Subject: Benchtop flow cytometer for small cell-biology labs

Hello,

We supply labs that now queue for a shared facility to count and tell apart their stained cells. They want a flow cytometer of their own on the bench, run from a lab computer over USB. We expect to sell 400 a year, and each must cost us no more than EUR 8,000 to build.

It needs blue (488 nm) and red (640 nm) excitation, forward and side scatter, and four colours: FITC, PE, PerCP-Cy5.5 and APC. Users change to other dyes themselves, so swapping a filter must need no tools.

Samples come in standard 12 x 75 mm tubes, sometimes only 300 microlitres, and at least half of that must be usable. The sample rate must be settable from 20 to 80 microlitres a minute, and a run can last ten minutes without a break. Particles up to 50 micrometres must pass.

Sheath fluid, cleaner, decontaminant and waste stand beside it in ordinary open bottles; there is no compressed air. The liquid path is flushed daily with detergent and dilute bleach, and the outside is wiped with 70% ethanol. Rooms are 15 to 30 °C.

Lab staff must be able to change the quick-wearing parts of the liquid path without tools. Our technicians must be able to change a blocked measuring cell, or the main circuit board, on site. A split hose must not wet the electronics.

The space is 420 mm wide, 480 deep and 310 high when closed, not counting plugs. One person carries it, so 12 kg at most. It runs from our 12 V, 60 W adapter. Opening it should take one hand and under 20 N, and it must stay open where it is left. Closed, it must be a Class 1 laser product to IEC 60825-1, and opening it must switch the lasers off.

Regards,
Product manager, laboratory instruments

**Design reasoning**

## What the sample asks of the liquid path

Particles of 50 µm need a passage several times wider, so needle and capillary both get a 0.2 mm bore. At 3 ml of sheath a minute the mean speed in the capillary is 5×10⁻⁸ / 3.14×10⁻⁸ = 1.6 m/s, and 3.2 m/s on the axis. The sample core is then about 12 µm wide at 20 µl/min and 23 µm at 80. The 24.5 mm capillary drops 128·µ·L·Q/(π·d⁴) = 0.31 bar, which silicone hose on barbs can hold.

Ten minutes at that flow is 30 ml of sheath. This decides how it is pumped.

## Main choices

| Question | Taken | Weighed | Why it loses |
|---|---|---|---|
| Moving sheath and waste | two peristaltic pumps | syringe pumps | 30 ml a run takes two large syringes, which must refill or empty between runs |
| | | pressurised bottles | need air and closed bottles |
| Moving the sample | waste pump draws slightly more than the sheath pump gives | a third pump | cells pass its rollers and stay in its hose |
| Capillary bore | 0.2 mm | 0.1 mm | at equal speed, four times the drop: 1.25 bar |
| Parting four colours | four lenses round the cell | one lens, chain of dichroics | a new dye can mean a new, aligned mirror |
| Case | bent aluminium | bent steel | 12 kg leaves about 0.9 mm of steel, a quarter as stiff as 2 mm aluminium |
| | | moulded plastic | tools of this size, spread over 400 a year, eat into EUR 8,000 |

## Metering a small difference

The sample flow is the difference between two flows of about 3 ml/min, so it must be measured. The needle does that: 118.5 mm at 0.2 bore drops 0.5 mbar for each µl/min, or 10 to 40 mbar over the range asked. A ±100 mbar sensor on the cell reads it, and the controller trims the sheath pump.

Each pump moves about 0.21 ml a turn (2.0 mm² × 2π × 16.6 mm), so it turns at about 15 rpm. Three rollers press a 1.6 × 4.8 tube to a gap of 19 − 11.45 − 5 = 2.55 mm, 0.8 of its two 1.6 walls. The track is a clip: the user pinches its arms, slides it 35 mm and lifts it out. The hose ends are luer locks.

Each pump has a damper of two chambers over a silicone diaphragm, joined by a 0.5 mm hole. Three pinch valves between the cell and the dampers stop the sample and purge bubbles.

## Two spots, four colours

PerCP-Cy5.5 peaks near 695 nm and APC near 660, with a wide overlap, so filters alone can't part them. The red spot therefore sits 0.1 mm downstream of the blue one, and the fourth channel is read 0.1 / 3.2 = 31 µs later.

The blue beam is 0.4 mm wide and 3 high. A 50 mm lens makes it a spot 4λf/(πD) = 78 µm wide and 10 µm high. The 23 µm core fits well inside that width. The lens tube slides to focus and swings on a fine screw. A dichroic mirror on a turning post brings in the red beam, and three screws on the red laser's flange set its height.

Cell, detectors, combiner and blue laser share one 10 mm plate, so flexing of the case hardly shifts them against each other. The plate also takes the blue laser's heat. Each colour's collecting lens looks through a 5 mm opening 8.4 mm from the core. Its filter sits in a keyed holder that pulls up by hand, and a second lens focuses through a 2.5 mm hole that holds back stray light.

## Tube, needle and the room below them

The needle's tip stands 95.5 mm above the bench. The bay has no floor, so a 75 mm tube passes under it with 20 mm to spare. In place, the tube's rim stands at 167 mm; the deck lies above that at 190 mm, with optics and pumps on it. The tip is 2.6 mm above the tube's inner floor, leaving π·2.6²·(5.1 − 2.6/3) = 90 µl behind. A swinging arm carries the tube.

The cell leaves downward into the bay, through a 36 mm opening, once the probe, two hose fittings and two screws are out.

## Keeping liquid off the board

The pumps stand in a tray whose kerbs lead a spill over the chassis wall to a drain in the floor. Hoses pass the deck in sealing grommets, and the one cable hole above the main board seals on its cable. Under the deck, though, the sheath pump's pressure hose runs about 55 mm beside the open board, and the cell's feed hose about 25 mm off its inner corner, with nothing between. So before release the board tray must get walls on that side and at its inner end, with a seal round the leads. Above the deck the feed hose passes close to the detectors' open boards, which must get covers. The board lies in a drawer behind the rear panel, held by two screws and a slotted bracket. Its leads hang in loops, so it comes out plugged in.

## Lid

The lid weighs about 1.2 kg with its centre 0.22 m from the hinges: 2.6 N m. Two friction hinges of 1.7 N m hold that at any angle. Lifting takes (2.6 + 3.4) / 0.42 = 14 N at the front edge. A magnet on the lid closes a reed switch 4 mm below it; raising the lid opens the switch, on which the main board is to cut the lasers. Stuck shut, that one contact would leave the beams on under an open lid, so before release a second switch of another kind must join it, each cutting the lasers' supply through a relay of its own, without firmware.

## Pieces, materials and processes

At 400 a year, parts are cut, bent, milled or turned without tooling of their own. The exception is the coupler's sleeve: ten to an instrument makes 4,000 a year, which pays for a mould. Four carry liquid and six are spare.

| Pieces | Material | Process | What it asks |
|---|---|---|---|
| Shell, lid, panels, chassis, trays | aluminium 5052-H32 | laser, bend; case parts powder-coated | inside radius one thickness or more, reliefs, clinch nuts |
| Optical block, plate, combiner, mounts, holders, pump heads | aluminium 6061-T6 | mill, anodise (plate left bare) | round inside corners |
| Lens barrels, beam tube, mirror post | aluminium 6061-T6 | turn, anodise | bores from the ends; the post's notch is milled |
| Flow cell, nozzle, cap, probe collar | PEEK | turn, drill | resists bleach |
| Damper block | PVDF | mill | choke drilled at 10°, clear of the chamber's rim |
| Pump clip, roller | acetal | mill; turn | clip arms that spring |
| Coupler body, stage arm | PVC | mill | resists bleach |
| Pump rotor | stainless 303 | turn, drill | reamed pin holes |
| Needle | stainless 316 | cut from tube, ground | – |
| Capillary | quartz | drawn, ground | O-rings, no press fit |
| Coupler sleeve | PP | injection mould | draft, slides |

Bought: lasers, photomultiplier modules, lenses, filters, stepper motors, valves, sensors, hinges, fan, fittings and hose.

## Order of assembly

1. Press nuts and studs into the sheets; weld bulkhead, bay wall and front panel into the shell; coat it.
2. Fit fan, coupler, selector valve, floor sensors and tray bracket.
3. Build pumps, dampers and valves on the chassis and lower it in.
4. Build cell, lenses, detectors and lasers on the plate; screw it to the deck.
5. Lay hoses and cables, fit the probe, slide in the board tray.
6. Fit rear panel, hinges, lid and stage; align on beads with the lid open and a loose magnet on its switch; test the interlock. Whoever aligns must wear goggles against 488 and 640 nm, and before release the loose magnet must give way to a service key that keeps a warning lit and the lid from closing while it's in.

## Check against the brief

| Target | Verdict |
|---|---|
| 420 × 480 × 310 mm | met: 375 × 428 × 279 over the hinges |
| 12 kg | met by estimate, about 10 kg (sheet 5.3, optics 2.6, pumps 0.9, rest 1.4); to be weighed |
| 12 V, 60 W | rated 54 W; to be tested |
| Two lasers, scatter, four colours | provided; sensitivity to be tested |
| Filters without tools | met: each pulls out by hand, about 7 N |
| Half of 300 µl usable | met: 90 µl stays |
| 20 to 80 µl/min | to be tested, see below |
| Ten-minute run | met: the pumps don't refill |
| 50 µm particles | met: narrowest bore 0.2 mm |
| Open bottles, no air | met |
| Bleach, ethanol | materials chosen for them; soak to be tested |
| 15 to 30 °C | to be tested: the fan's 28 m³/h would carry 54 W at a 6 K rise, but that is its free flow, and the vent's 51 holes leave it only 9 cm²; the real flow must be worked out and the holes enlarged to suit; the lasers above the deck rely on conduction, and their temperature must be worked out too |
| Quick-wearing parts without tools | met for pump tubes and sheath filter, on luer locks; missed for the hoses in the pinch valves, behind a screwed door: before release it must take thumb screws, and each pinched length become a short piece between luer locks, for which room has to be found |
| Cell and board changed on site | met, with hand tools; realignment after a new cell to be tested |
| Split hose | missed until the board tray has its two walls and the detectors' boards have covers |
| Lid under 20 N, stays open | force met: 14 N; stays open when new, 3.4 against 2.6 N m, but tolerance and wear may take no more than 0.8 N m, which the hinges' maker must confirm |
| Lasers off when opened, Class 1 | switch fitted, but one alone won't do; class to be tested |
| USB | socket fitted; firmware is separate work |
| EUR 8,000 | not costed; served by untooled sheet and milled parts, bought modules and a single moulded part |

**Weak spots.** Three rollers at 15 rpm pulse at 0.75 Hz, below the dampers' estimated cut-off of 1 to 4 Hz. About 7 µl/min of ripple may remain in the needle, a third of the lowest rate, and the controller must even it out through motor speed. A full tube also shifts the sensor's reading by several mbar, so it must be zeroed before each run. The pump tray and the chassis are bare aluminium, and bleach left on them will pit them, so both must be powder-coated like the case. The model has none of the changes called for here yet: it still shows a single lid switch without the relays, no service key, a pinch-valve door without thumb screws, hoses there without the short luer-locked pieces, a board tray without its two walls, detectors' boards without covers, vent holes not yet enlarged, and a bare pump tray and chassis.

design.py (build123d, millimetres) builds the pieces and their assembly, and ends with product, the parts list, where each made piece names the folder of its shop programs. Its other words: bodies: what moves as one, the first standing still; joins: how the copies of a body hold; joints: a tree, each at 0 in the pose drawn; after: joints that move first; stops: copies that meet at the end of a range; followers: pushed along until they touch; cables: drawn only; order: each copy with the way it comes from, and how far; show: about six seconds of the product at work; tube: a soft hose that may be pinched shut; in_place: wound, tied or threaded where it sits; limbs: a latch, tab or flap that bends as part of its piece; yearly: how many are made in a year; spec: the ratings, loads, sizes and flows of such a product. Part 1 of 3:

FILE: design.py
"""Benchtop flow cytometer, two lasers and four colours. Its back lies at y = 0, its front toward +y."""
from math import cos, radians, sin, tan

from build123d import *

# Bottles, harness, mains adapter and storage bin are loose accessories

# Case
WIDTH, DEPTH, TOP = 375, 419, 279
T = 2  # sheet; bends have an inside radius of one thickness
BEND = 2 * T
HALF, CORNER, UNDER = 180, 25, 15  # shell: half width, lower corners, underside
FLOOR = UNDER + T
BACK, FRONT = 2, 415.5  # outer faces of bulkhead and fascia
INSIDE, FACE = BACK + T, FRONT - T
LID_T, NOSE, BROW = 2.5, 40, 222  # lid's sheet and front curve, top of the front panel
RIM, RIM_FALL, RIM_LAND = TOP - LID_T, 1.5, 340  # the rim falls toward the hinges, so that the lid lands at its front
FLANGE_X, WALL_HALF, WALL_TOP = 163, 160.5, 260
BAY_X, BAY_Y, BAY_Z, BAY_R = 12, 280, 186, 22  # sample bay
PANEL_T, PANEL_HALF, PANEL_LOW, PANEL_R, LIP_HALF = 1.5, 178.5, 13, 21, 155
PANEL_SCREWS = [(x, z) for x in (-170, 170) for z in (50, 151, 252)]
FEET = [(x, 22) for x in (-130, 130)] + [(-130, 245), (130, 375)]
SLOT, WINDOW, VENT, COUPLER = (-158.5, 211.5), (-107.5, 148.5), (-14.5, 143), (-54.5, 56)
VENT_PITCH, VENT_HOLE, FAN, FAN_T, FAN_PITCH = 6.3, 4.7, 60, 15, 50
BUTTON, LAMP = (94, 38), (94, 55)
HINGE_XS, HINGE_Y, HINGE_Z, HINGE_PITCH, LEAF_T, LID_OPEN = (-118.5, 118.5), -4, 254, (18.5, 29), 3, 105
CLEAR = {2.5: 2.9, 3: 3.4, 4: 4.5, 5: 5.5}
WASHER = 0.5
CLINCH = {4: (5.4, 7.9), 5: (6.4, 8.7)}  # shank, body
STANDOFF, ROOMY, CLOSE = 4.2, 5.3, 4.3  # roomy holes for M4 take up the welded case's tolerance; close ones place the blue laser

# Chassis
DECK, DECK_END, SIDE = BAY_Z + 2 * T, 391, 20  # deck's top and front edge, outer face of its wall
FLOOR_SCREWS = [(32, 60), (32, 198), (32, 350), (-140, 184), (-75, 184)]  # chassis, then the board tray's bracket
DECK_STUDS, TRAY_STUD, RACK_SCREWS = [(-140, 199), (-60, 199)], (-20, 208), [(-143, 19), (-65, 19)]
GROMMETS, LASER_GROMMET = [(-163, 62), (-31, 262)], (-115, 28)  # only the laser's lies over the board, and it seals on its cable
DOOR, DOORWAY, DOOR_PITCH = (105, 77), (126, 90), (142, 74)  # in the wall, to the valves and their hoses
RACK_X, RACK_W, RACK_Z, RACK_END, TONGUE = -104, 100, 132, 196, 60  # the board tray is a drawer behind the rear panel
PCB, BOARD, BOARD_Y, BOARD_Z = 1.6, (100, 180), 7, RACK_Z + 10
BOARD_HOLES = [(RACK_X + x, BOARD_Y + y) for x in (-44, 44) for y in (26, BOARD[1] - 6)]
AUX_JACK, DC_JACK, DSUB, USB = (-143.5, 150), (-130.5, 150), (-100.5, 150), (-73, 149.2)
DSUB_PINS, DSUB_PITCH, USB_PINS = (DSUB[0], 15.5), 25, (USB[0], 15.65)
HEADERS = {  # main board's connectors
    **{name: (-147, 48 + 15 * k) for k, name in enumerate(["FL1", "FL2", "FL3", "FL4", "FSC", "SSC", "sensor 1", "sensor 2", "sensor 3"])},
    **{name: (-61, 48 + 15 * k) for k, name in enumerate(["fan", "motor 1", "motor 2", "selector", "valve 1", "valve 2", "valve 3", "lid"])},
    **{name: (-134 + 15 * k, 181) for k, name in enumerate(["aux", "button", "lamp", "red", "blue"])},
    "power": (-136, 33)}
SWITCH, SWITCH_STUDS = (-10, 392), [(-8, 376), (8, 376)]

# Pumps: origin on the tray, on the shaft's axis, ports toward +y
PUMP_X, PUMP_YS, PUMP_Z = -13, (77, 163), DECK + T
TRAY_STUDS, TRAY_SIDES, TRAY_END, KERB = [(PUMP_X, 120), (PUMP_X, 198)], (-45, SIDE + 3), 211, 9
PUMP_BASE, PUMP_TOP, COVER_T = 12, 27, 8
PORT_WALL, PORT_HALF, PORT_SLOT, PORT_SEAT, LUER_HEX = (19, 26), 27, 6.3, 1.5, 11
RAIL, RAIL_END, CHANNEL, CATCH = 25, 12, (4.2, 3), 0.8  # the clip runs in two channels and catches behind their rails
FLARE, GUTTER = [(PORT_HALF, -16), (RAIL, -8)], (6, 4.2, 2)  # the channels' mouths; a split tube drains round a collar, clear of the motor
PILOT, REGISTER = 22, (26, 1.8)  # the head is centred on the motor's pilot
COVER_SCREWS = [(x, sum(PORT_WALL) / 2) for x in (-8, 8)]
TRACK, PUMP_TUBE, BORE, HOSE = 19, 4.8, 1.6, 3.2  # 0.2 ml a turn: 3 ml of sheath a minute at 15 rpm
TUBE_R, TUBE_Z = TRACK - PUMP_TUBE / 2, (PUMP_BASE + PUMP_TOP) / 2
ROLLER, ROLLER_L, ROLLER_BORE, ROLLER_R = 10, 7.6, 3.1, 11.45  # the rollers close the tube to 0.8 of two walls
CLIP_T = PUMP_TOP - PUMP_BASE - 0.4
ROTOR = [(16, -7), (16, -4), (6, -4), (6, 4), (16, 4), (16, 7), (1.98, 7), (1.98, 14.7), (1.68, 15)]
ROTOR_BORE, GRUB_Z, TIGHT = 9.5, -1.5, 0.03  # the rotor stands on the end of the shaft; dowels' holes are reamed this much under size
MOTOR, MOTOR_L, MOTOR_PITCH, SHAFT, MOTOR_SEAT = 42.3, 34, 31, 5, 6.5  # NEMA 17; the rollers take 0.13 N m at most

# Fluid path
PORT, PORT_PITCH, PORT_DEEP = 6.35, 0.907, 6.5  # 1/4-28 flat-bottom port
BARB, CREST, BARB_BORE = 6, 3.5, 0.8
DAMPER, DAMPER_PORTS, DAMPER_SCREWS, DAMPER_LID = (32, 56, 18), 24, (24, 47), 5
WASTE_DAMPER, SHEATH_DAMPER = (-2, 238), (234, 112)  # x, y under the deck; y, z on the wall
DIAPHRAGM, DIAPHRAGM_T, DIAPHRAGM_SEAT = 26, 1.5, 1.2  # squeezed by a fifth; the waste pump's 0.5 bar draws it in by 4.5, a shut valve's 0.9 by 6
CHAMBER, BACKING, VENT_BORE = (20, 8), 2, 1.5  # from 0.2 bar the diaphragm lies on its cover, which bears the rest
CHOKE, CHOKE_DEEP, CHOKE_SLANT = 0.5, 3.3, 10  # cuts off at 1 to 4 Hz, and is six times as open as the capillary
FILTER, FILTER_L, FILTER_STUD = (29, 126, 150), 63, (150, 135)
VALVES, VALVE_PITCH, VALVE_REACH, VALVE_STROKE = [(205, z) for z in (82, 58, 34)], 30, 37, 1.9  # sheath, outlet, purge
VALVE_X, TEE_Y, TEE_ARM = SIDE - T - VALVE_REACH, 165, 4
FLOOR_SENSORS, WALL_SENSOR, SENSOR, SENSOR_PITCH, SENSOR_AXIS = [(VALVE_X, 243), (VALVE_X, 115)], (54, 146), (16, 20, 22), 26, 17
SELECTOR, SELECTOR_PITCH, SELECTOR_PORTS = (-66, 85), 54, (-14, 0, 14)
SLEEVE_R, SLEEVE_ANGLES, COUPLER_PITCH, COUPLER_T, BOSS = 16.2, range(-135, 136, 30), 72, 8, 3  # four sleeves carry liquid, six are spare
RECESS, SLEEVE_SINK = (20, 8), 6  # the sliding tab of the harness locks under the head of a stud in the recess
SLEEVES = [(SLEEVE_R * sin(radians(a)), -SLEEVE_R * cos(radians(a))) for a in SLEEVE_ANGLES]
TRAY_HOLES, WALL_HOLE = [(PUMP_X + x, 18) for x in (-TUBE_R, TUBE_R)], (86, WALL_SENSOR[1])
DECK_HOLES = {"feed": (-44, 217), "outlet": (-44, 229), "sensor": (-44, 241), "waste": (-24, 237), "discharge": (PUMP_X - TUBE_R, 224)}

# Optics: origin on the optical plate, on the capillary's axis
CELL_X, CELL_Y, PLATE_T = -87, 314, 10
BENCH = DECK + PLATE_T
BEAM, BLOCK, ARM_FACE, ARMS = 28, (63, 60, 40), 33, (-42, 42, 138, 222)
FOOT_T, SEAT = 5, 4  # feet of block and housing; depth of the plate's counterbores
PLATE_SCREWS = [(29, -202), (-67, -202), (15, 72), (-60, 72)]
BLOCK_SCREWS = [(x, y) for x in (-12.5, 12.5) for y in (-35, 35)]
FORWARD_SCREWS, SIDE_SCREWS = [(-11, 48), (11, 48)], [(-37, 0), (-45, 0)]
COMBINER_SCREWS, LASER_SCREWS = [(0, -96), (0, -58)], [(x, y) for x in (-44, 10) for y in (-196, -114)]
LENS, LENS_SEAT, APERTURE, FOCUS, SCATTER_R, STOP_Y = 6, 6.1, 5, 8.4, 11, 17  # NA 0.28; scatter within 13 degrees
LENS_BARREL, BARREL_BORE, LENS_EDGE, LENS_LOCK = (8, 6.4), 5.5, 1.7, 12.3  # each lens has a barrel, held by a set screw
SCATTER_L, SCATTER_LOCK, LOCK_FLAT, LINE_FILTER = 19, 22, (5, 0.4), 2
FILTER_R, FILTER_SLOT, SLOT_FLOOR, SLOT_PLAY, GLASS, GLASS_SEAT = 18, (6, 16), 20.5, 0.1, 10, 3.5
HOLDER_T, HOLDER_FOOT, HOLDER_CAP, HOLDER_TOP, LEAD_IN = FILTER_SLOT[0] - 2 * SLOT_PLAY, SLOT_FLOOR + 0.5, (9, 19, 3), 55, 1.5
PLUNGER_L, BALL, BALL_OUT, DIMPLE, DETENT = 9, 2.5, 0.8, 2, (4.8, 35.5)  # M4 ball plungers
BARREL, SLIP, TRAP_L, SPIGOT = 10, 0.03, 10, 3
TRAP_BORES = [(LENS_SEAT, SPIGOT), (APERTURE, TRAP_L - 1.5), (2.5, TRAP_L + 1)]
MOUNT_T, PMT, PMT_LOW = 6, (51, 19, 53), 5
MOUNT_SCREWS, MOUNT_SINK, PMT_SCREWS, BRACKET_SCREWS = (10, 18), 3.2, [(-5, 52), (5, 52)], (24, 42)
PREAMP, PREAMP_AT, PREAMP_PITCH, PREAMP_LIFT, PREAMP_PLUGS = (32, 24), (69, 33), 16, 6, (-12, 13)
PMT_LEADS = [("red", 9), ("blue", 5.4), ("white", 1.8), ("black", -1.8), ("black", -7.2)]  # soldered into a row of holes; the last is coaxial
SCATTER_BOARD, SCATTER_HOLES, SCATTER_PLUG = (14, 36), [(-3.5, -11), (3.5, -11)], -19.5
HOUSING_W, FORWARD_FOOT, FORWARD_END, SIDE_EYE = 14, 41, 56, -48
COMBINER, COMBINER_STEP, COMBINER_Y = (22, 52, 46), (10, 8), -76
MIRROR_Y, MIRROR_SEAT, POST, POST_LOW, LOCK_Z = -84, 11, 12, 18, 40
FOCUS_Y, TUBE_ENDS, TUBE_WAIST = -49.3, (-57, -26), (2, 6, 9.4)  # back focus 48.9; through the quartz the core seems 0.5 nearer
AIM_Y, AIM, AIM_PITCH, FOCUS_TRAVEL = -54, 0.6, 0.35, 1  # the lens is set from above with beads running: 12 degrees of its screw move the spot 0.01
RED_FLANGE, RED_GAP, RED_RING = (35, 5), 0.8, (14, 2)  # three screws tilt the red laser on an O-ring: its spot lies 0.1 after the blue one
RED_SCREWS = [(14 * cos(radians(a)), 14 * sin(radians(a))) for a in (30, 150, 270)]
CELL_D, CELL_TOP, CELL_FLANGE, CELL_END, CELL_WAY, PROBE_FLOOR = 20, 21, 4, -26, 36, -5  # it comes out through plate and deck
SHEATH_Z, PURGE_Z, FOOT_NOTCH = 8.5, 12.5, 16  # the cell's ports, and room for a spanner
CELL_SCREWS, CAP_SCREWS, CAP_T, CAP_PILOT = [(-9.5, -9.5), (9.5, 9.5)], [(-9.5, 0), (9.5, 0)], 3, (10, 2)
WELL, WELL_TOP, STOP_L = 15, 34, 7  # the dark room round the capillary, and the beam stop
CAPILLARY, CAPILLARY_BORE, CAPILLARY_SEAT, GLAND = 3, 0.2, 4, (4.6, 1.3)
CAPILLARY_BUSH, BUSH_SEAT, NEEDLE_BUSH, GLUE = (6, 4), 1.5, (3.6, 8), 0.05  # O-rings keep the liquid off the glued bushes
NEEDLE, NEEDLE_BORE, NEEDLE_TOP, NEEDLE_POINT = 1.6, 0.2, 14, (0.3, 3)  # 5 to 50 mbar at 10 to 100 microlitres a minute
STAGE_Z, STAGE_REACH, STAGE_T, STAGE_SWING = 92, 44, 5.4, 30
STAGE_POST, POST_SCREWS, POST_THREAD, STAGE_PIN, PIN_R, PIN_SEAT = 28, [(0, -8), (0, 8)], 14, 4, 10, 10
HANDLE, HANDLE_ANGLE, RAMP, RAMP_EDGE = 40, 70, 20, (-28, 2)  # the ramp lifts a tube that is held up to 3 low
STAGE_X = CELL_X + STAGE_REACH

X, Y, Z = Vector(1, 0, 0), Vector(0, 1, 0), Vector(0, 0, 1)
ON, BELOW = (Align.CENTER, Align.CENTER, Align.MIN), (Align.CENTER, Align.CENTER, Align.MAX)
CUT = Mode.SUBTRACT


def facing(way, *point):
    """A place whose z points that way; if that is level, its y points up."""
    return Plane(point, x_dir=X if abs(way.Z) == 1 else Z.cross(way), z_dir=way).location


def grid(centre, dx, dy=0):
    """Two or four points about a centre."""
    return [(centre[0] + x, centre[1] + y) for x in sorted({-dx / 2, dx / 2}) for y in sorted({-dy / 2, dy / 2})]


def upright(y):
    """Sketch plane in x and z."""
    return Plane.XZ.offset(-y)


def strip(plane, points, width, t=T, radii=None):
    """Bent sheet, by the corners of its middle line."""
    with BuildPart() as part:
        with BuildSketch(plane):
            with BuildLine():
                FilletPolyline(points, radius=radii or 1.5 * t)
            trace(line_width=t)
        extrude(amount=width, dir=plane.z_dir)
    return part.part


def turned(profile):
    """A piece of revolution, by its corners (r, z)."""
    with BuildPart() as part:
        with BuildSketch(Plane.XZ):
            Polygon(profile, align=None)
        revolve(axis=Axis.Z)
    return part.part


def holes(points, d):
    """Round holes in the open sketch."""
    with Locations(points):
        Circle(d / 2, mode=CUT)


def bores(places, d, depth):
    """Holes in the open part, each down from a place on its surface."""
    with Locations(places):
        Cylinder(d / 2, depth, align=BELOW, mode=CUT)


def sinks(places, d):
    """Countersinks of 90 degrees in the open part."""
    with Locations(places):
        Cone(0, d / 2, d / 2, align=BELOW, mode=CUT)


def barb(z, way=1):
    """Tail for a hose of 1.6 bore, from its root to its mouth."""
    return [(r, z + way * h) for r, h in [(0.9, 0), (0.9, CREST), (1.04, CREST), (0.8, BARB), (BARB_BORE / 2, BARB)]]


HINGE_LOW, HINGE_HIGH = ([p for x in HINGE_XS for p in grid((x, HINGE_Z + s * HINGE_PITCH[1] / 2), HINGE_PITCH[0])] for s in (-1, 1))
FAN_STUDS, COUPLER_STUDS, SELECTOR_STUDS = grid(VENT, FAN_PITCH, FAN_PITCH), grid(COUPLER, COUPLER_PITCH), grid(SELECTOR, SELECTOR_PITCH)
VALVE_STUDS = [p for valve in VALVES for p in grid(valve, VALVE_PITCH)]
SENSOR_STUDS, DOOR_SCREWS = [p for sensor in FLOOR_SENSORS for p in grid(sensor, SENSOR_PITCH)], grid(DOOR, *DOOR_PITCH)
BENCH_NUTS = [(CELL_X + x, CELL_Y + y) for x, y in PLATE_SCREWS]


# ---- Case

def make_shell():
    side, low = HALF - T / 2, UNDER + T / 2
    with BuildPart() as shell:
        add(strip(upright(FRONT), [(-side, RIM), (-side, low), (side, low), (side, RIM)], FRONT - BACK - BEND, radii=CORNER - T / 2))
        fillet(shell.edges().filter_by(Axis.X).group_by(Axis.Z)[-1].group_by(Axis.Y)[-1], NOSE - LID_T)
        for s in (-1, 1):
            add(strip(Plane.XY.offset(UNDER + CORNER), [(s * side, 20), (s * side, BACK + T / 2), (s * FLANGE_X, BACK + T / 2)], RIM - UNDER - CORNER))
        with Locations([(-HALF, BACK, z) for z in (188, 215)]):  # the flange is split into tabs on this side
            Box(40, 2 * BEND, T, mode=CUT)
        with BuildSketch(Plane.YZ.offset(BAY_X)):
            with Locations((BAY_Y, BAY_Z)):
                RectangleRounded(DEPTH, TOP, BAY_R, align=(Align.MIN, Align.MAX))
        extrude(amount=-WIDTH, mode=CUT)
        with BuildSketch(Plane.YZ):
            Polygon((0, RIM - RIM_FALL), (20, RIM - RIM_FALL), (RIM_LAND, RIM), (0, RIM), align=None)
        extrude(amount=WIDTH, both=True, mode=CUT)
        bores([facing(-Y, x, BACK, z) for x, z in PANEL_SCREWS], CLEAR[5], T)
        bores([Pos(x, y, FLOOR) for x, y in FEET], CLINCH[5][0], T)
        bores([Pos(x, y, FLOOR) for x, y in FLOOR_SCREWS], CLINCH[4][0], T)
        bores([Pos(x, y, FLOOR) for x, y in SELECTOR_STUDS + SENSOR_STUDS], 4, T)
        with BuildSketch(Plane.XY.offset(UNDER)):
            with Locations((57, 138)), GridLocations(5, 5, 4, 3):  # drain
                Circle(1.5)
            with Locations((-80, 225)), GridLocations(9, 0, 8, 1):  # air inlet
                SlotOverall(50, 4, rotation=90)
        extrude(amount=T, mode=CUT)
    return shell.part


def make_bulkhead():
    y = BACK + T / 2
    with BuildPart() as wall:
        with BuildSketch(upright(INSIDE)):
            with Locations((0, FLOOR + BEND)):
                Rectangle(2 * WALL_HALF, WALL_TOP - FLOOR - 2 * BEND, align=(Align.CENTER, Align.MIN))
            with Locations([(0, z) for z in (75, 125, 176, 237)]):  # tongues, butt-welded to the shell's flanges
                Rectangle(2 * FLANGE_X, 14)
            with Locations([(x, z) for x, z in PANEL_SCREWS if z < BROW]):  # room to push the clip nuts on
                Rectangle(44, 15, mode=CUT)
        extrude(amount=T)
        add(strip(Plane.YZ.offset(-LIP_HALF), [(y, 30), (y, FLOOR + T / 2), (20, FLOOR + T / 2)], 2 * LIP_HALF))
        add(strip(Plane.YZ.offset(-WALL_HALF), [(y, 250), (y, WALL_TOP - T / 2), (14, WALL_TOP - T / 2)], 2 * WALL_HALF))
        bores([Pos(x, y, FLOOR + T) for x, y in FEET[:2]], 12, T)
        with BuildSketch(upright(INSIDE)):
            with Locations((RACK_X, RACK_Z - 0.5)):  # the board tray slides out here
                RectangleRounded(RACK_W + 3, DECK - T - RACK_Z + 1, 2, align=(Align.CENTER, Align.MIN))
            with Locations(SLOT):
                RectangleRounded(10, 34, 2)
            for points, d in [(VENT, FAN - 3), (COUPLER, 48), (HINGE_LOW, CLINCH[4][0]),
                              (DECK_STUDS + FAN_STUDS + COUPLER_STUDS + [TRAY_STUD], 4)]:
                with Locations(points):
                    Circle(d / 2)
        extrude(amount=T, mode=CUT)
    return wall.part


def make_rear_panel():
    mid = PANEL_T / 2
    with BuildPart() as panel:
        with BuildSketch(upright(PANEL_T)) as face:
            with Locations((0, PANEL_LOW)):
                Rectangle(2 * PANEL_HALF, WALL_TOP - PANEL_LOW, align=(Align.CENTER, Align.MIN))
                fillet(face.vertices().group_by(Axis.Y)[0], PANEL_R)
                Rectangle(2 * (LIP_HALF + PANEL_T), 10, mode=CUT)  # reliefs beside the lip
            with Locations([(x, WALL_TOP) for x in HINGE_XS]):
                RectangleRounded(44, 57, 4, mode=CUT)
            with Locations(SLOT):
                Rectangle(5, 25, mode=CUT)
            with Locations(WINDOW):
                RectangleRounded(90, 20, 3, mode=CUT)
            holes(COUPLER, 63)
            holes(PANEL_SCREWS, 6)
            holes(VENT, VENT_HOLE)
            for ring in range(1, 5):
                with Locations(VENT), PolarLocations(ring * VENT_PITCH, 5 * ring, -90):
                    Circle(VENT_HOLE / 2, mode=CUT)
        extrude(amount=PANEL_T)
        add(strip(Plane.YZ.offset(-LIP_HALF), [(mid, 20), (mid, PANEL_LOW + mid), (12, PANEL_LOW + mid)], 2 * LIP_HALF, PANEL_T))
        bores([Pos(x, y, UNDER) for x, y in FEET[:2]], 31, T)  # the lip clears the feet
    return panel.part


def make_lid():
    top, front, back, relief = TOP - LID_T / 2, DEPTH - LID_T, BACK + LID_T / 2, BACK + 3 * LID_T
    with BuildPart() as lid:
        with BuildSketch(Plane.YZ) as profile:
            Polygon((1, TOP), (1, RIM), (front, RIM), (front, BROW + 1), (DEPTH, BROW + 1), (DEPTH, TOP), align=None)
            fillet(profile.vertices().sort_by_distance((front, RIM))[0], NOSE - LID_T)
            fillet(profile.vertices().sort_by_distance((DEPTH, TOP))[0], NOSE)
        extrude(amount=WIDTH / 2, both=True)
        fillet(lid.edges().filter_by(Axis.Y).group_by(Axis.Z)[0], 5)  # front corners
        with Locations((0, 0, TOP)):
            Box(2 * FLANGE_X, 2 * relief, 2 * LID_T + 1, mode=CUT)  # reliefs beside the flange
        add(strip(Plane.YZ.offset(-WALL_HALF), [(relief, top), (back, top), (back, WALL_TOP + 1)], 2 * WALL_HALF, LID_T))
        bores([facing(-Y, x, BACK, z) for x, z in HINGE_HIGH], CLINCH[4][0], LID_T)
    return lid.part


def front_outline(half, low, high, lintel):
    with BuildSketch() as outline:
        Polygon((BAY_X, low), (half, low), (half, high), (-half, high), (-half, lintel), (BAY_X, lintel), align=None)
        fillet(outline.vertices().sort_by_distance((half, low))[0], half - HALF + CORNER)
        fillet(outline.vertices().sort_by_distance((BAY_X, lintel))[0], BAY_R)
        holes(BUTTON, 12.3)
        holes(LAMP, 3.3)
    return outline.sketch


def make_front_panel():
    y, half, side = FACE - T / 2, HALF - T - BEND, HALF - 1.5 * T
    with BuildPart() as panel:
        with BuildSketch(upright(FACE)):
            add(front_outline(half, FLOOR + BEND, BROW - BEND, BAY_Z + BEND))
        extrude(amount=T)
        add(strip(Plane.YZ.offset(T - half), [(y, 210), (y, BROW - T / 2), (FACE - 12, BROW - T / 2)], 2 * (half - T)))
        add(strip(Plane.YZ.offset(T - half), [(y, 200), (y, BAY_Z + T / 2), (DECK_END - 14, BAY_Z + T / 2)], 156))
        add(strip(Plane.YZ.offset(45), [(y, 28), (y, FLOOR + T / 2), (FACE - 20, FLOOR + T / 2)], 108))
        add(strip(Plane.XY.offset(44), [(160, y), (side, y), (side, FACE - 20)], 160))
        add(strip(Plane.XY.offset(194), [(-160, y), (-side, y), (-side, FACE - 20)], 20))
        bores([Pos(x, y, BAY_Z + T) for x, y in BENCH_NUTS[2:]], CLINCH[4][0], T)
    return panel.part


def make_fascia():
    with BuildPart() as fascia:
        with BuildSketch(upright(FRONT)):
            add(front_outline(HALF - T - 0.5, FLOOR + 0.5, BROW - BEND, BAY_Z))
        extrude(amount=T)
    return fascia.part


def make_bay_wall():
    x, y, low, side = BAY_X + T / 2, BAY_Y - T / 2, FLOOR + BEND, HALF - 1.5 * T
    half, high = HALF - T - BEND, DECK - T - BEND
    with BuildPart() as wall:
        add(strip(Plane.XY.offset(low), [(-half, y), (x, y), (x, FACE - 1.5 * T), (x + 19, FACE - 1.5 * T)], high - low))
        fillet(wall.edges().filter_by(Axis.Y).sort_by_distance((-half, y, low))[0], CORNER - T - BEND)
        add(strip(Plane.XY.offset(44), [(-160, y), (-side, y), (-side, y - 19)], high - 44 - T))
        add(strip(Plane.YZ.offset(-150), [(y, 30), (y, FLOOR + T / 2), (y - 19, FLOOR + T / 2)], 154))
        add(strip(Plane.YZ.offset(-170), [(y, 170), (y, BAY_Z + T / 2), (y + 13, BAY_Z + T / 2)], 174))
    return wall.part


def make_chassis():
    x, top, start = SIDE - T / 2, DECK - T / 2, INSIDE + BEND
    with BuildPart() as chassis:
        add(strip(upright(DECK_END), [(BEND - HALF, top), (x, top), (x, FLOOR + T / 2), (41, FLOOR + T / 2)], DECK_END - start))
        add(strip(Plane.YZ.offset(-152), [(20, top), (INSIDE + T / 2, top), (INSIDE + T / 2, 205)], 110))
        bores([facing(-Y, x, INSIDE, z) for x, z in DECK_STUDS], 5, T)
        with Locations((SIDE, 0, FLOOR)):
            Box(60, 58, 16, mode=CUT)  # clears the bulkhead's foot
        with BuildSketch(Plane.XY.offset(DECK)):
            with Locations([(PUMP_X, y) for y in PUMP_YS]):
                RectangleRounded(MOTOR + 4, MOTOR + 4, 3)
            for points, d in [(GROMMETS + [LASER_GROMMET], 16), ((CELL_X, CELL_Y), CELL_WAY), (list(DECK_HOLES.values()), 7), (TRAY_HOLES, 12),
                              (TRAY_STUDS + SWITCH_STUDS, 4), (RACK_SCREWS, CLEAR[4]),
                              (BENCH_NUTS[:2], CLINCH[4][0]), (BENCH_NUTS[2:], ROOMY), ([(STAGE_X + x, CELL_Y + y) for x, y in POST_SCREWS], CLEAR[4]),
                              (grid(WASTE_DAMPER, 0, DAMPER_PORTS), 13), (grid(WASTE_DAMPER, *DAMPER_SCREWS), CLEAR[3])]:
                with Locations(points):
                    Circle(d / 2)
        extrude(amount=-T, mode=CUT)
        with BuildSketch(Plane.YZ.offset(SIDE)):
            with Locations(DOOR):
                RectangleRounded(*DOORWAY, 8)
            for points, d in [(grid(SHEATH_DAMPER, DAMPER_PORTS), 13), (grid(SHEATH_DAMPER, *DAMPER_SCREWS[::-1]), CLEAR[3]),
                              (VALVE_STUDS + grid(WALL_SENSOR, 0, SENSOR_PITCH) + [FILTER_STUD], 4), (DOOR_SCREWS, CLINCH[4][0]),
                              (WALL_HOLE, 7), ((SHEATH_DAMPER[0] + DAMPER_PORTS / 2, VALVES[0][1]), 16)]:
                with Locations(points):
                    Circle(d / 2)
        extrude(amount=-T, mode=CUT)
        bores([Pos(x, y, FLOOR + T) for x, y in FLOOR_SCREWS[:3]], 5, T)
    return chassis.part


def make_service_door():
    with BuildPart() as door:
        with BuildSketch(Plane.YZ.offset(SIDE)):
            with Locations(DOOR):
                RectangleRounded(DOOR_PITCH[0] + 14, DOORWAY[1] + 10, 4)
            holes(DOOR_SCREWS, CLEAR[4])
        extrude(amount=T)
    return door.part


def make_pump_tray():
    """Its kerbs lead a spill over the chassis wall, to the drain in the floor."""
    (left, right), y, z, front = TRAY_SIDES, INSIDE + T / 2, DECK + T / 2, TRAY_END - T / 2
    with BuildPart() as tray:
        add(strip(Plane.YZ.offset(left + BEND), [(y, 218), (y, z), (front, z), (front, DECK + KERB)], right - left - BEND))
        add(strip(upright(TRAY_END - BEND), [(PUMP_X, z), (left + T / 2, z), (left + T / 2, DECK + KERB)], TRAY_END - INSIDE - 2 * BEND))
        with BuildSketch(Plane.XY.offset(DECK)):
            for points, d in [([(PUMP_X, y) for y in PUMP_YS], REGISTER[0] + 1), (TRAY_STUDS, CLEAR[4]), (TRAY_HOLES, 7),
                              ([p for y in PUMP_YS for p in grid((PUMP_X, y), MOTOR_PITCH, MOTOR_PITCH)], CLEAR[3])]:
                with Locations(points):
                    Circle(d / 2)
        extrude(amount=T, mode=CUT)
        bores(facing(-Y, TRAY_STUD[0], INSIDE, TRAY_STUD[1]), 5, T)
    return tray.part


def make_board_tray():
    y, z, top, end = INSIDE + T / 2, RACK_Z + T / 2, DECK - 1.5 * T, RACK_END - BEND
    with BuildPart() as tray:
        add(strip(Plane.YZ.offset(RACK_X - RACK_W / 2), [(y, 178), (y, z), (end, z)], RACK_W))
        for x, screw_y in RACK_SCREWS:
            add(strip(Plane.YZ.offset(x - 11), [(y, 170), (y, top), (screw_y + 8, top)], 22))
        with BuildSketch(Plane.XY.offset(RACK_Z)) as tongue:
            with Locations((RACK_X, end)):
                Rectangle(TONGUE, 14, align=(Align.CENTER, Align.MIN))
            chamfer(tongue.vertices().group_by(Axis.Y)[-1], 8)
        extrude(amount=T)
        with BuildSketch(upright(INSIDE + T)):
            for points, d in [(AUX_JACK, 6.2), (DC_JACK, 8.2)]:
                with Locations(points):
                    Circle(d / 2)
            with Locations(DSUB):  # DE-9, mounted from behind
                RectangleRounded(20.5, 11.4, 3.4)
                SlotCenterToCenter(DSUB_PITCH, 3.1)
            with Locations(USB):  # USB type B
                Rectangle(12.8, 12)
        extrude(amount=T, mode=CUT)
        bores([Pos(x, y, RACK_Z + T) for x, y in BOARD_HOLES], STANDOFF, T)
        bores([Pos(x, y, DECK - T) for x, y in RACK_SCREWS], CLINCH[4][0], T)
    return tray.part


def make_tray_bracket():
    y, z = RACK_END - T / 2, FLOOR + T / 2
    with BuildPart() as bracket:
        add(strip(Plane.YZ.offset(RACK_X - RACK_W / 2), [(y - 20, z), (y, z), (y, RACK_Z + 8)], RACK_W))
        with Locations((RACK_X, y, RACK_Z + T / 2)):
            Box(TONGUE + 1, T, T + 0.4, mode=CUT)
        bores([Pos(x, y, FLOOR + T) for x, y in FLOOR_SCREWS[3:]], 5, T)
    return bracket.part


def board(size, centre, *drilled):
    with BuildPart() as part:
        with BuildSketch():
            with Locations(centre):
                Rectangle(*size)
            for points, d in drilled:
                holes(points, d)
        extrude(amount=PCB)
    return part.part


def make_main_board():
    return board(BOARD, (RACK_X, BOARD_Y + BOARD[1] / 2), (BOARD_HOLES + grid(DSUB_PINS, DSUB_PITCH), 3.2), (grid((USB[0], 13.3), 12), 2.3))


def make_preamp_board():
    return board(PREAMP, (0, 0), (grid((0, 0), 0, PREAMP_PITCH), 2.7))


def make_scatter_board():
    """Origin at the photodiode."""
    return board(SCATTER_BOARD, (0, -6), (SCATTER_HOLES, 2.7))


# ---- Fluidics

def pump_outline(half, end=PORT_WALL[1]):
    return [(-11, -25), (11, -25), (half, -14), (half, end), (-half, end), (-half, -14)]


def make_pump_head():
    with BuildPart() as head:
        with BuildSketch():
            Polygon(pump_outline(PORT_HALF), align=None)
            holes((0, 0), 8)
            holes(grid((0, 0), MOTOR_PITCH, MOTOR_PITCH), CLEAR[3])
        extrude(amount=PUMP_BASE)
        bores([Pos(x, y, PUMP_BASE) for x, y in grid((0, 0), MOTOR_PITCH, MOTOR_PITCH)], 6, PUMP_BASE - MOTOR_SEAT)
        with BuildSketch():
            Circle(REGISTER[0] / 2)
            holes((0, 0), PILOT + 0.05)
        extrude(amount=-REGISTER[1])
        with BuildSketch(Plane.XY.offset(PUMP_BASE)) as channel:
            inner = RAIL - CHANNEL[0]
            Polygon((inner, -25), *FLARE, (RAIL, RAIL_END), (PORT_HALF, RAIL_END), (PORT_HALF, PORT_WALL[0]), (inner, PORT_WALL[0]), align=None)
            fillet(channel.vertices().sort_by_distance((inner, PORT_WALL[0]))[0], 2.05)
            mirror(about=Plane.YZ)
        extrude(amount=CHANNEL[1], dir=-Z, mode=CUT)
        with BuildSketch(Plane.XY.offset(PUMP_BASE)):
            Circle(GUTTER[0] + GUTTER[1])
            Rectangle(GUTTER[1], PORT_HALF, align=(Align.CENTER, Align.MAX))
            Circle(GUTTER[0], mode=CUT)
        extrude(amount=-GUTTER[2], mode=CUT)
        with BuildSketch(upright(PORT_WALL[1])):
            Rectangle(2 * PORT_HALF, PUMP_TOP, align=(Align.CENTER, Align.MIN))
            with Locations(grid((0, TUBE_Z), 2 * PORT_HALF)):  # the fittings slide in from the sides, and the tube, cut 3 short, pulls them home
                SlotCenterToCenter(2 * (PORT_HALF - TUBE_R), PORT_SLOT, mode=CUT)
        extrude(amount=PORT_WALL[1] - PORT_WALL[0])
        with BuildSketch(upright(PORT_WALL[1])):
            with Locations(grid((0, TUBE_Z), 2 * TUBE_R)):  # these seats hold their hexagons against turning
                RectangleRounded(LUER_HEX + 2, LUER_HEX + 0.2, 3)
        extrude(amount=PORT_SEAT, mode=CUT)
        bores([Pos(x, y, PUMP_TOP) for x, y in COVER_SCREWS], 3, 10)
    return head.part


def make_pump_cover():
    with BuildPart() as cover:
        with BuildSketch():
            Polygon(pump_outline(PORT_HALF - 3), align=None)
            holes((0, 0), 8)
            holes(COVER_SCREWS, CLEAR[3])
        extrude(amount=COVER_T)
        bores([Pos(x, y, COVER_T) for x, y in COVER_SCREWS], 6, SEAT)
    return cover.part


def make_pump_clip():
    """The rollers' track. Square lugs take their push of 25 N; pinching the two arms lets it go."""
    inner = RAIL - 2
    side = [(TRACK, 0), (TRACK, 1), (RAIL, 1), (RAIL, RAIL_END - 4), (inner, RAIL_END), (inner, PORT_WALL[0])]
    with BuildPart() as clip:
        with BuildSketch():
            Polygon(pump_outline(PORT_HALF, PORT_WALL[0] - 0.3), align=None)
            Circle(TRACK, mode=CUT)
            Polygon(side + [(-x, y) for x, y in reversed(side)], align=None, mode=CUT)
            with Locations(grid((0, -3), 2 * RAIL - CHANNEL[0])):
                SlotOverall(16, CHANNEL[0], rotation=90, mode=CUT)
            with Locations((0, RAIL_END + 1)), GridLocations(2 * (PORT_HALF + 1.7), 3, 2, 3):  # grip marks
                Circle(2.1, mode=CUT)
        extrude(amount=CLIP_T)
        with BuildSketch():
            Polygon((inner, RAIL_END), (RAIL + CATCH, RAIL_END), (RAIL + CATCH, RAIL_END + 1), (inner + 0.4, RAIL_END + 6.5), (inner, RAIL_END + 6.5), align=None)
            with Locations((RAIL - CHANNEL[0] + 0.1, -13.4)):  # tongues keep the track centred
                RectangleRounded(3, 4, 1.4, align=(Align.MIN, Align.CENTER))
            mirror(about=Plane.YZ)
        extrude(amount=CHANNEL[1] - 0.2, dir=-Z)
    return clip.part


def make_pump_rotor():
    with BuildPart() as rotor:
        add(turned([(0, ROTOR[0][1]), *ROTOR, (0, ROTOR[-1][1])]))
        bores(facing(-Z, 0, 0, ROTOR[0][1]), SHAFT, ROTOR_BORE)
        bores(facing(-Z, 0, 0, ROTOR[0][1]), SHAFT - 0.2, ROTOR_BORE + 0.6)
        bores(facing(-Y, 0, -6, GRUB_Z), 3, 6)
        with PolarLocations(ROLLER_R, 3, 90):
            Hole((3 - TIGHT) / 2)
    return rotor.part


def make_roller():
    with BuildPart() as roller:
        Cylinder(ROLLER / 2, ROLLER_L)
        Hole(ROLLER_BORE / 2)
    return roller.part


DAMPER_WEB = DAMPER_PORTS - CHAMBER[0]
CHOKE_PLACE = Pos(0, 0, CHOKE_DEEP - DAMPER[2]) * Rot(CHOKE_SLANT - 90, 0, 0)  # slanted, so that a drill or cleaning wire clears the chamber's rim


def make_damper_block():
    """Two chambers over a diaphragm, joined by a fine hole through the web between them."""
    with BuildPart() as block:
        Box(*DAMPER, align=BELOW)
        with BuildSketch(Plane.XY.offset(-DAMPER[2])):
            SlotCenterToCenter(DAMPER_PORTS, DIAPHRAGM + 1, rotation=90)
        extrude(amount=DIAPHRAGM_SEAT, mode=CUT)
        ports = grid((0, 0), 0, DAMPER_PORTS)
        bores([facing(-Z, x, y, -DAMPER[2]) for x, y in ports], *CHAMBER)
        with Locations(CHOKE_PLACE):
            Cylinder(CHOKE / 2, 2 * DAMPER_WEB, mode=CUT)
        bores(ports, PORT, PORT_DEEP)
        bores(ports, 1, DAMPER[2])
        bores(grid((0, 0), *DAMPER_SCREWS), CLEAR[3], DAMPER[2])
    return block.part


def make_diaphragm():
    with BuildPart() as diaphragm:
        with BuildSketch():
            SlotCenterToCenter(DAMPER_PORTS, DIAPHRAGM, rotation=90)
        extrude(amount=DIAPHRAGM_T)
    return diaphragm.part


def make_damper_cover():
    with BuildPart() as cover:
        with BuildSketch():
            RectangleRounded(*DAMPER[:2], 2)
            holes(grid((0, 0), *DAMPER_SCREWS), 3)
        extrude(amount=DAMPER_LID)
        for d, depth in (CHAMBER[0], BACKING), (VENT_BORE, DAMPER_LID):
            bores([Pos(x, y, DAMPER_LID) for x, y in grid((0, 0), 0, DAMPER_PORTS)], d, depth)
    return cover.part


def make_coupler_body():
    with BuildPart() as body:
        with BuildSketch():
            SlotOverall(COUPLER_PITCH + 16, 54)
            holes(grid((0, 0), COUPLER_PITCH), CLEAR[4])
        extrude(amount=-COUPLER_T)
        with BuildSketch():
            Circle(23)
            Rectangle(12, 30, align=(Align.CENTER, Align.MIN), mode=CUT)  # keyway for the harness
        extrude(amount=BOSS)
        bores(Pos(0, 0, BOSS), *RECESS)
        bores(Pos(0, 0, BOSS), CLOSE, BOSS + COUPLER_T)
        bores([Pos(x, y, BOSS) for x, y in SLEEVES], 5, BOSS + COUPLER_T)
        sinks([Pos(x, y, BOSS) for x, y in SLEEVES], SLEEVE_SINK)
    return body.part


SLEEVE_ROOT, SLEEVE_RING = -COUPLER_T - 2.5, -COUPLER_T - 0.2  # a ring springs out behind the coupler's body
SLEEVE = [(4, 11), (3.9, BOSS), (2.55, BOSS), (2.55, SLEEVE_RING), (2.7, SLEEVE_RING), (2.7, SLEEVE_RING - 0.5), (2.2, SLEEVE_ROOT), *barb(SLEEVE_ROOT, -1)]


def make_coupler_sleeve():
    """Moulded: head and bores have draft, the seat that grips has none."""
    return turned(SLEEVE + [(0.47, SLEEVE_ROOT + 1), (1.45, SLEEVE_ROOT + 1.5), (1.6, 4.2), (2.7, 4.2), (2.8, SLEEVE[0][1])])


CELL = [(7, CELL_END), (7, -CELL_FLANGE), (17, -CELL_FLANGE), (17, 0), (CELL_D / 2 - 0.02, 0), (CELL_D / 2 - 0.02, CELL_TOP - 0.5), (CELL_D / 2 - 0.5, CELL_TOP)]
NOZZLE, NOZZLE_CONE, NOZZLE_ANGLE, NOZZLE_TOP = (4.08, 3), (3, 0.4), 60, CELL_TOP - CAPILLARY_SEAT  # in this cone the sheath narrows the sample
CELL_SEATS = [(CAPILLARY_BUSH[0], BUSH_SEAT), (GLAND[0], BUSH_SEAT + GLAND[1]), (CAPILLARY + GLUE, CAPILLARY_SEAT)]
CELL_PORTS = [facing(-Y, 0, -CELL_D / 2, SHEATH_Z), facing(X, CELL_D / 2, 0, PURGE_Z)]


def make_flow_cell():
    with BuildPart() as cell:
        add(turned(CELL + [(1, CELL_TOP), (1, NOZZLE_TOP), (2, NOZZLE_TOP), (2, PROBE_FLOOR), (4, PROBE_FLOOR), (4, CELL_END)]))
        for d, depth in CELL_SEATS:
            bores(Pos(0, 0, CELL_TOP), d, depth)
        bores(CELL_PORTS, PORT, PORT_DEEP)
        bores(CELL_PORTS, 1.5, CELL_D / 2)
        bores(CELL_SCREWS, CLEAR[3], CELL_FLANGE)
    return cell.part


def make_nozzle():  # pressed against the step in the cell's bore
    (d, length), (mouth, throat) = NOZZLE, NOZZLE_CONE
    cone = (mouth - throat) / 2 / tan(radians(NOZZLE_ANGLE / 2))
    return turned([(d / 2, -length), (d / 2, -0.2), (d / 2 - 0.2, 0), (throat / 2, 0), (throat / 2, cone - length), (mouth / 2, -length)])


CAP_TOP, CAP_LOW, GLASS_WAY = 12, 0.1 - CAP_PILOT[1], CAPILLARY + 0.4  # the pilot centres the cap, and only the O-ring touches the quartz
CAP = [(CAP_PILOT[0] / 2 - 0.02, CAP_LOW), (CAP_PILOT[0] / 2 - 0.02, 0), (13, 0), (13, CAP_T), (6.5, CAP_T), (6.5, CAP_TOP)]


def make_outlet_cap():
    with BuildPart() as cap:
        add(turned(CAP + [(BARB_BORE / 2, CAP_TOP), (BARB_BORE / 2, CAP_LOW)]))
        bores(Pos(0, 0, CAP_TOP), PORT, PORT_DEEP)
        bores(facing(-Z, 0, 0, CAP_LOW), GLASS_WAY, CAPILLARY_SEAT)
        bores(facing(-Z, 0, 0, CAP_LOW), *GLAND)  # O-ring 3 x 1, squeezed by a fifth
        bores([Pos(x, y, CAP_T) for x, y in CAP_SCREWS], CLEAR[3], CAP_T)
    return cap.part


CAPILLARY_L = BLOCK[2] - CAP_PILOT[1] - CELL_TOP + 2 * CAPILLARY_SEAT - 0.5
CAPILLARY_TIP = [(CAPILLARY / 2, CAPILLARY_L - 0.5), (CAPILLARY / 2 - 0.3, CAPILLARY_L)]  # leads into both O-rings


def make_capillary():
    return turned([(CAPILLARY_BORE / 2, 0), (CAPILLARY / 2, 0), *CAPILLARY_TIP, (CAPILLARY_BORE / 2, CAPILLARY_L)])


def make_capillary_bush():
    return make_ring(CAPILLARY + GLUE, CAPILLARY_BUSH[0] - GLUE, CAPILLARY_BUSH[1])


# A knurled grip, shoulder at z = 0, relief, M8 x 1, a face for the O-ring, and a nose that centres in the cell's bore
PROBE = [(9.5, -30), (9.5, -0.5), (9, 0), (3.3, 0), (3.3, 2), (4, 2), (4, 18), (3.3, 18.7), (3.3, 20.2), (1.97, 20.2), (1.97, 26), (1.2, 28)]
GUIDE, GUIDE_END = 12.8, -5.8  # this bore takes a 12 x 75 tube, whose rim stops while its floor is 1.4 from the needle
GRIP, GRIP_Z, NEEDLE_STOP, NEEDLE_GLAND = (15.6, 2), -23, 12, 3.2  # a ring that floats in this groove holds the tube by 2 N
PROBE_VENT = -3  # lets air into the tube


def make_probe_collar():
    mouth, seat = PROBE[0][1], (NEEDLE + GLUE) / 2
    with BuildPart() as collar:
        add(turned(PROBE + [(seat, PROBE[-1][1]), (seat, GUIDE_END), (GUIDE / 2, GUIDE_END), (GUIDE / 2, mouth + 1), (GUIDE / 2 + 1, mouth)]))
        for d, end in (NEEDLE_BUSH[0], NEEDLE_STOP), (NEEDLE_GLAND, NEEDLE_STOP + GLAND[1]):
            bores(facing(-Z, 0, 0, mouth), d, end - mouth)
        bores(Pos(0, 0, GRIP_Z + GRIP[1] / 2), *GRIP)
        bores(facing(-Y, 0, -PROBE[0][0], PROBE_VENT), VENT_BORE, PROBE[0][0])
    return collar.part


NEEDLE_TIP = [(NEEDLE / 2, -NEEDLE_POINT[1]), (NEEDLE_POINT[0], 0)]


def make_probe_needle():
    low = STAGE_Z + 3.5 - BENCH - NEEDLE_TOP
    return turned([(NEEDLE_BORE / 2, low), (NEEDLE / 2, low), *NEEDLE_TIP, (NEEDLE_BORE / 2, 0)])


def make_needle_bush():
    """Glued on the needle in a gauge; it stops the point at the nozzle's mouth."""
    return make_ring(NEEDLE + GLUE, NEEDLE_BUSH[0] - GLUE, NEEDLE_BUSH[1])


def make_stage_post():
    with BuildPart() as post:
        Cylinder(STAGE_POST / 2, DECK - T - STAGE_Z, align=ON)
        bores([Pos(x, y, DECK - T - STAGE_Z) for x, y in POST_SCREWS] + [facing(-Z, 0, 0, 0)], 4, POST_THREAD)
        bores(facing(-Z, -PIN_R, 0, 0), STAGE_PIN - TIGHT, PIN_SEAT)
    return post.part


def make_stage_arm():
    with BuildPart() as arm:
        with BuildSketch() as outline:
            for length, angle in (STAGE_REACH, 180), (HANDLE, HANDLE_ANGLE):
                with PolarLocations(length / 2, 1, angle):
                    SlotCenterToCenter(length, 20)
            fillet(outline.vertices().sort_by_distance((-10, 10))[0], 6)
            holes((0, 0), 5.1)
            with BuildLine(mode=Mode.PRIVATE) as sweep_of_pin:
                CenterArc((0, 0), PIN_R, 179, 2 - STAGE_SWING)
            SlotArc(sweep_of_pin.wire(), STAGE_PIN + 0.35, mode=CUT)
        extrude(amount=-STAGE_T)
        with Locations(Pos(RAMP_EDGE) * Rot(-RAMP, 0, 0)):
            Box(STAGE_REACH, 12, STAGE_T, align=(Align.MAX, Align.MIN, Align.MIN), mode=CUT)
    return arm.part


# ---- Optics; the pieces of an arm lie along +x

def make_optical_plate():
    with BuildPart() as plate:
        with BuildSketch() as outline:
            Polygon((-75, -222), (-69, -222), (-69, -210), (31, -210), (31, -222), (37, -222), (37, 85), (-75, 85), align=None)
            fillet(outline.vertices().group_by(Axis.Y)[1], 7)
            chamfer(outline.vertices().group_by(Axis.Y)[-1], 6)
            holes((0, 0), CELL_WAY)
            holes(PLATE_SCREWS, ROOMY)
            holes(LASER_SCREWS, CLOSE)
            holes(COMBINER_SCREWS + SIDE_SCREWS, CLEAR[3])
            holes(BLOCK_SCREWS + FORWARD_SCREWS, 3)
        extrude(amount=-PLATE_T)
        with BuildSketch():
            with Locations(PLATE_SCREWS[2:]):
                SlotOverall(24, 15)
        extrude(amount=-SEAT, mode=CUT)
        bores(PLATE_SCREWS[:2], 8, SEAT)
        bores([facing(-Z, x, y, -PLATE_T) for x, y in LASER_SCREWS], 8, SEAT + 0.5)
        bores([facing(-Z, x, y, -PLATE_T) for x, y in COMBINER_SCREWS + SIDE_SCREWS], 6, SEAT)
    return plate.part

def filter_slot(play=0):
    """One wide corner lets the holder in one way round."""
    with BuildSketch() as slot:
        Rectangle(*(size - 2 * play for size in FILTER_SLOT))
        key, *others = slot.vertices().sort_by_distance((FILTER_SLOT[0], -FILTER_SLOT[1]))
        fillet(others, 2.05 - play)
        fillet(slot.vertices().sort_by_distance(key)[0], 3.8 - play)
    return slot.sketch


def make_optical_block():
    wide, deep, high = BLOCK
    with BuildPart() as block:
        with BuildSketch() as body:
            Rectangle(wide, deep)
            for angle in ARMS[:2]:
                Rectangle(2 * ARM_FACE, 100, rotation=angle, mode=Mode.INTERSECT)
        extrude(amount=high)
        with BuildSketch() as foot:
            add(body.sketch)
            RectangleRounded(36, 80, 2)
            fillet([v for v in foot.vertices() if abs(v.X) < 20 and abs(v.Y) < deep / 2], 8.5)
            holes(BLOCK_SCREWS, CLEAR[3])
            with Locations((0, -deep / 2)):
                RectangleRounded(FOOT_NOTCH, 20, 3, align=(Align.CENTER, Align.MAX), mode=CUT)
        extrude(amount=FOOT_T)
        for arm in (Rot(0, 0, angle) for angle in ARMS):
            mouth = arm * facing(X, ARM_FACE, 0, BEAM)
            for d, depth in (BARREL, TRAP_L), (LENS_BARREL[0], ARM_FACE - FOCUS), (APERTURE, ARM_FACE - 7):
                bores(mouth, d, depth)
            bores([arm * facing(X, ARM_FACE, 0, z) for z in MOUNT_SCREWS], 3, 8)
            bores(arm * facing(X, ARM_FACE, *DETENT), 4, ARM_FACE - FILTER_R)
            bores(arm * Pos(LENS_LOCK, 0, high), 3, high - BEAM)
            with BuildSketch(arm * Pos(FILTER_R, 0, SLOT_FLOOR)):
                add(filter_slot())
            extrude(amount=high, mode=CUT)
        for way, face in (Y, deep / 2), (-X, wide / 2):  # forward and side scatter
            bores(facing(way, *(way * face + Z * BEAM)), LENS_BARREL[0], face - SCATTER_R)
            bores(facing(way, *(way * face + Z * BEAM)), APERTURE, face - 7)
            bores(Pos(way * SCATTER_LOCK + Z * high), 3, high - BEAM)
        bores(facing(-Y, 0, -deep / 2, BEAM), BARREL, deep / 2 + TUBE_ENDS[1] + FOCUS_TRAVEL)
        bores(facing(-Y, 0, -deep / 2, BEAM), 4.5, deep / 2 - 7)
        bores([facing(X, wide / 2, 0, PURGE_Z), facing(-Y, 0, -deep / 2, SHEATH_Z)], 7.5, 24)
        bores(facing(-Z, 0, 0, 0), CELL_D, CELL_TOP)
        bores(facing(-Z, 0, 0, 0), WELL, WELL_TOP)
        bores(Pos(0, 0, high), *CAP_PILOT)
        bores(Pos(0, 0, high), GLASS_WAY, high)
        bores([Pos(x, y, high) for x, y in CAP_SCREWS], 3, 7.8)
        bores([facing(-Z, x, y, 0) for x, y in CELL_SCREWS], 3, 9)
    return block.part


def make_filter_holder():
    """Its cap lands on the block and shuts the slot; a ball in its dimple presses it against the slot's inner face."""
    with BuildPart() as holder:
        with BuildSketch(Plane.XY.offset(BLOCK[2])):
            add(filter_slot(SLOT_PLAY))
        extrude(amount=HOLDER_FOOT + LEAD_IN - BLOCK[2])
        extrude(holder.faces().sort_by(Axis.Z)[0], LEAD_IN, taper=30)
        for *size, high in HOLDER_CAP, (HOLDER_T, 10, HOLDER_TOP - BLOCK[2]):
            with BuildSketch(Plane.XY.offset(BLOCK[2])):
                RectangleRounded(*size, 1)
            extrude(amount=high)
        for d, depth in (GLASS + 0.1, GLASS_SEAT), (GLASS - 2, HOLDER_T):
            bores(facing(-X, -HOLDER_T / 2, 0, BEAM), d, depth)
        sinks(facing(X, HOLDER_T / 2, *DETENT), DIMPLE)
    return holder.part


def make_lens_barrel(length=LENS_BARREL[1]):
    with BuildPart() as barrel:
        Cylinder(LENS_BARREL[0] / 2 - SLIP, length, align=BELOW)
        Hole(BARREL_BORE / 2)
        bores(Pos(), LENS_SEAT, LENS_EDGE)
    return barrel.part


def make_scatter_barrel():
    """Lens, cross hole for the beam stop, and 488 nm filter. The set screw on its flat keeps the stop level."""
    with BuildPart() as barrel:
        add(make_lens_barrel(SCATTER_L))
        bores(facing(-Z, 0, 0, -SCATTER_L), LENS_SEAT, LINE_FILTER)
        bores(facing(X, LENS_BARREL[0] / 2, 0, SCATTER_R - STOP_Y), 1.6, LENS_BARREL[0])
        with Locations((0, LENS_BARREL[0] / 2, SCATTER_R - SCATTER_LOCK)):
            Box(LENS, 2 * LOCK_FLAT[1], LOCK_FLAT[0], mode=CUT)
    return barrel.part


def make_light_trap():
    """Its lens focuses through the small hole at the far end."""
    with BuildPart() as trap:
        Cylinder(BARREL / 2 - SLIP, TRAP_L, align=BELOW)
        for d, depth in TRAP_BORES:
            bores(Pos(), d, depth)
    return trap.part


def make_beam_tube():
    """Carries the focusing lens. It slides to focus, and swings sideways about the short land in the block."""
    (start, end), (land, far, waist) = TUBE_ENDS, TUBE_WAIST
    with BuildPart() as tube:
        Cylinder(BARREL / 2 - SLIP, end - start, align=BELOW)
        Hole(APERTURE / 2)
        bores(Pos(), LENS_SEAT, FOCUS_Y - start)
        add(Pos(0, 0, start - end + land) * make_ring(waist, BARREL, far - land), mode=CUT)
    return tube.part


def make_detector_mount():
    with BuildPart() as mount:
        with BuildSketch(Plane.YZ.offset(ARM_FACE)):
            with Locations((0, PMT_LOW)):
                Rectangle(*PMT[1:], align=(Align.CENTER, Align.MIN))
            holes(PMT_SCREWS + [(0, z) for z in MOUNT_SCREWS], CLEAR[3])
            holes((0, BEAM), CLEAR[3])
        extrude(amount=MOUNT_T)
        bores([facing(X, ARM_FACE + MOUNT_T, 0, z) for z in MOUNT_SCREWS], 6, MOUNT_SINK)
        bores([facing(-Y, ARM_FACE + MOUNT_T / 2, -PMT[1] / 2, z) for z in BRACKET_SCREWS], 2.5, 7.5)
    return mount.part


def make_preamp_bracket():
    y = -PMT[1] / 2
    with BuildPart() as bracket:
        with BuildSketch(upright(y)):
            with Locations((ARM_FACE, PREAMP_AT[1])):
                RectangleRounded(53, 28, 2, align=(Align.MIN, Align.CENTER))
            holes([(ARM_FACE + MOUNT_T / 2, z) for z in BRACKET_SCREWS], CLEAR[2.5])
            holes(grid(PREAMP_AT, 0, PREAMP_PITCH), STANDOFF)
        extrude(amount=1)
        add(strip(Plane.YZ.offset(50), [(y - 0.5, 45), (y - 0.5, 48.5), (y - 7, 48.5)], 32, 1))
    return bracket.part


FORWARD_PLACE = facing(Y, 0, FORWARD_END, BEAM)
SIDE_PLACE = facing((Z - X).normalized(), SIDE_EYE, 0, BEAM) * Pos(0, 0.8)  #.8 off its board
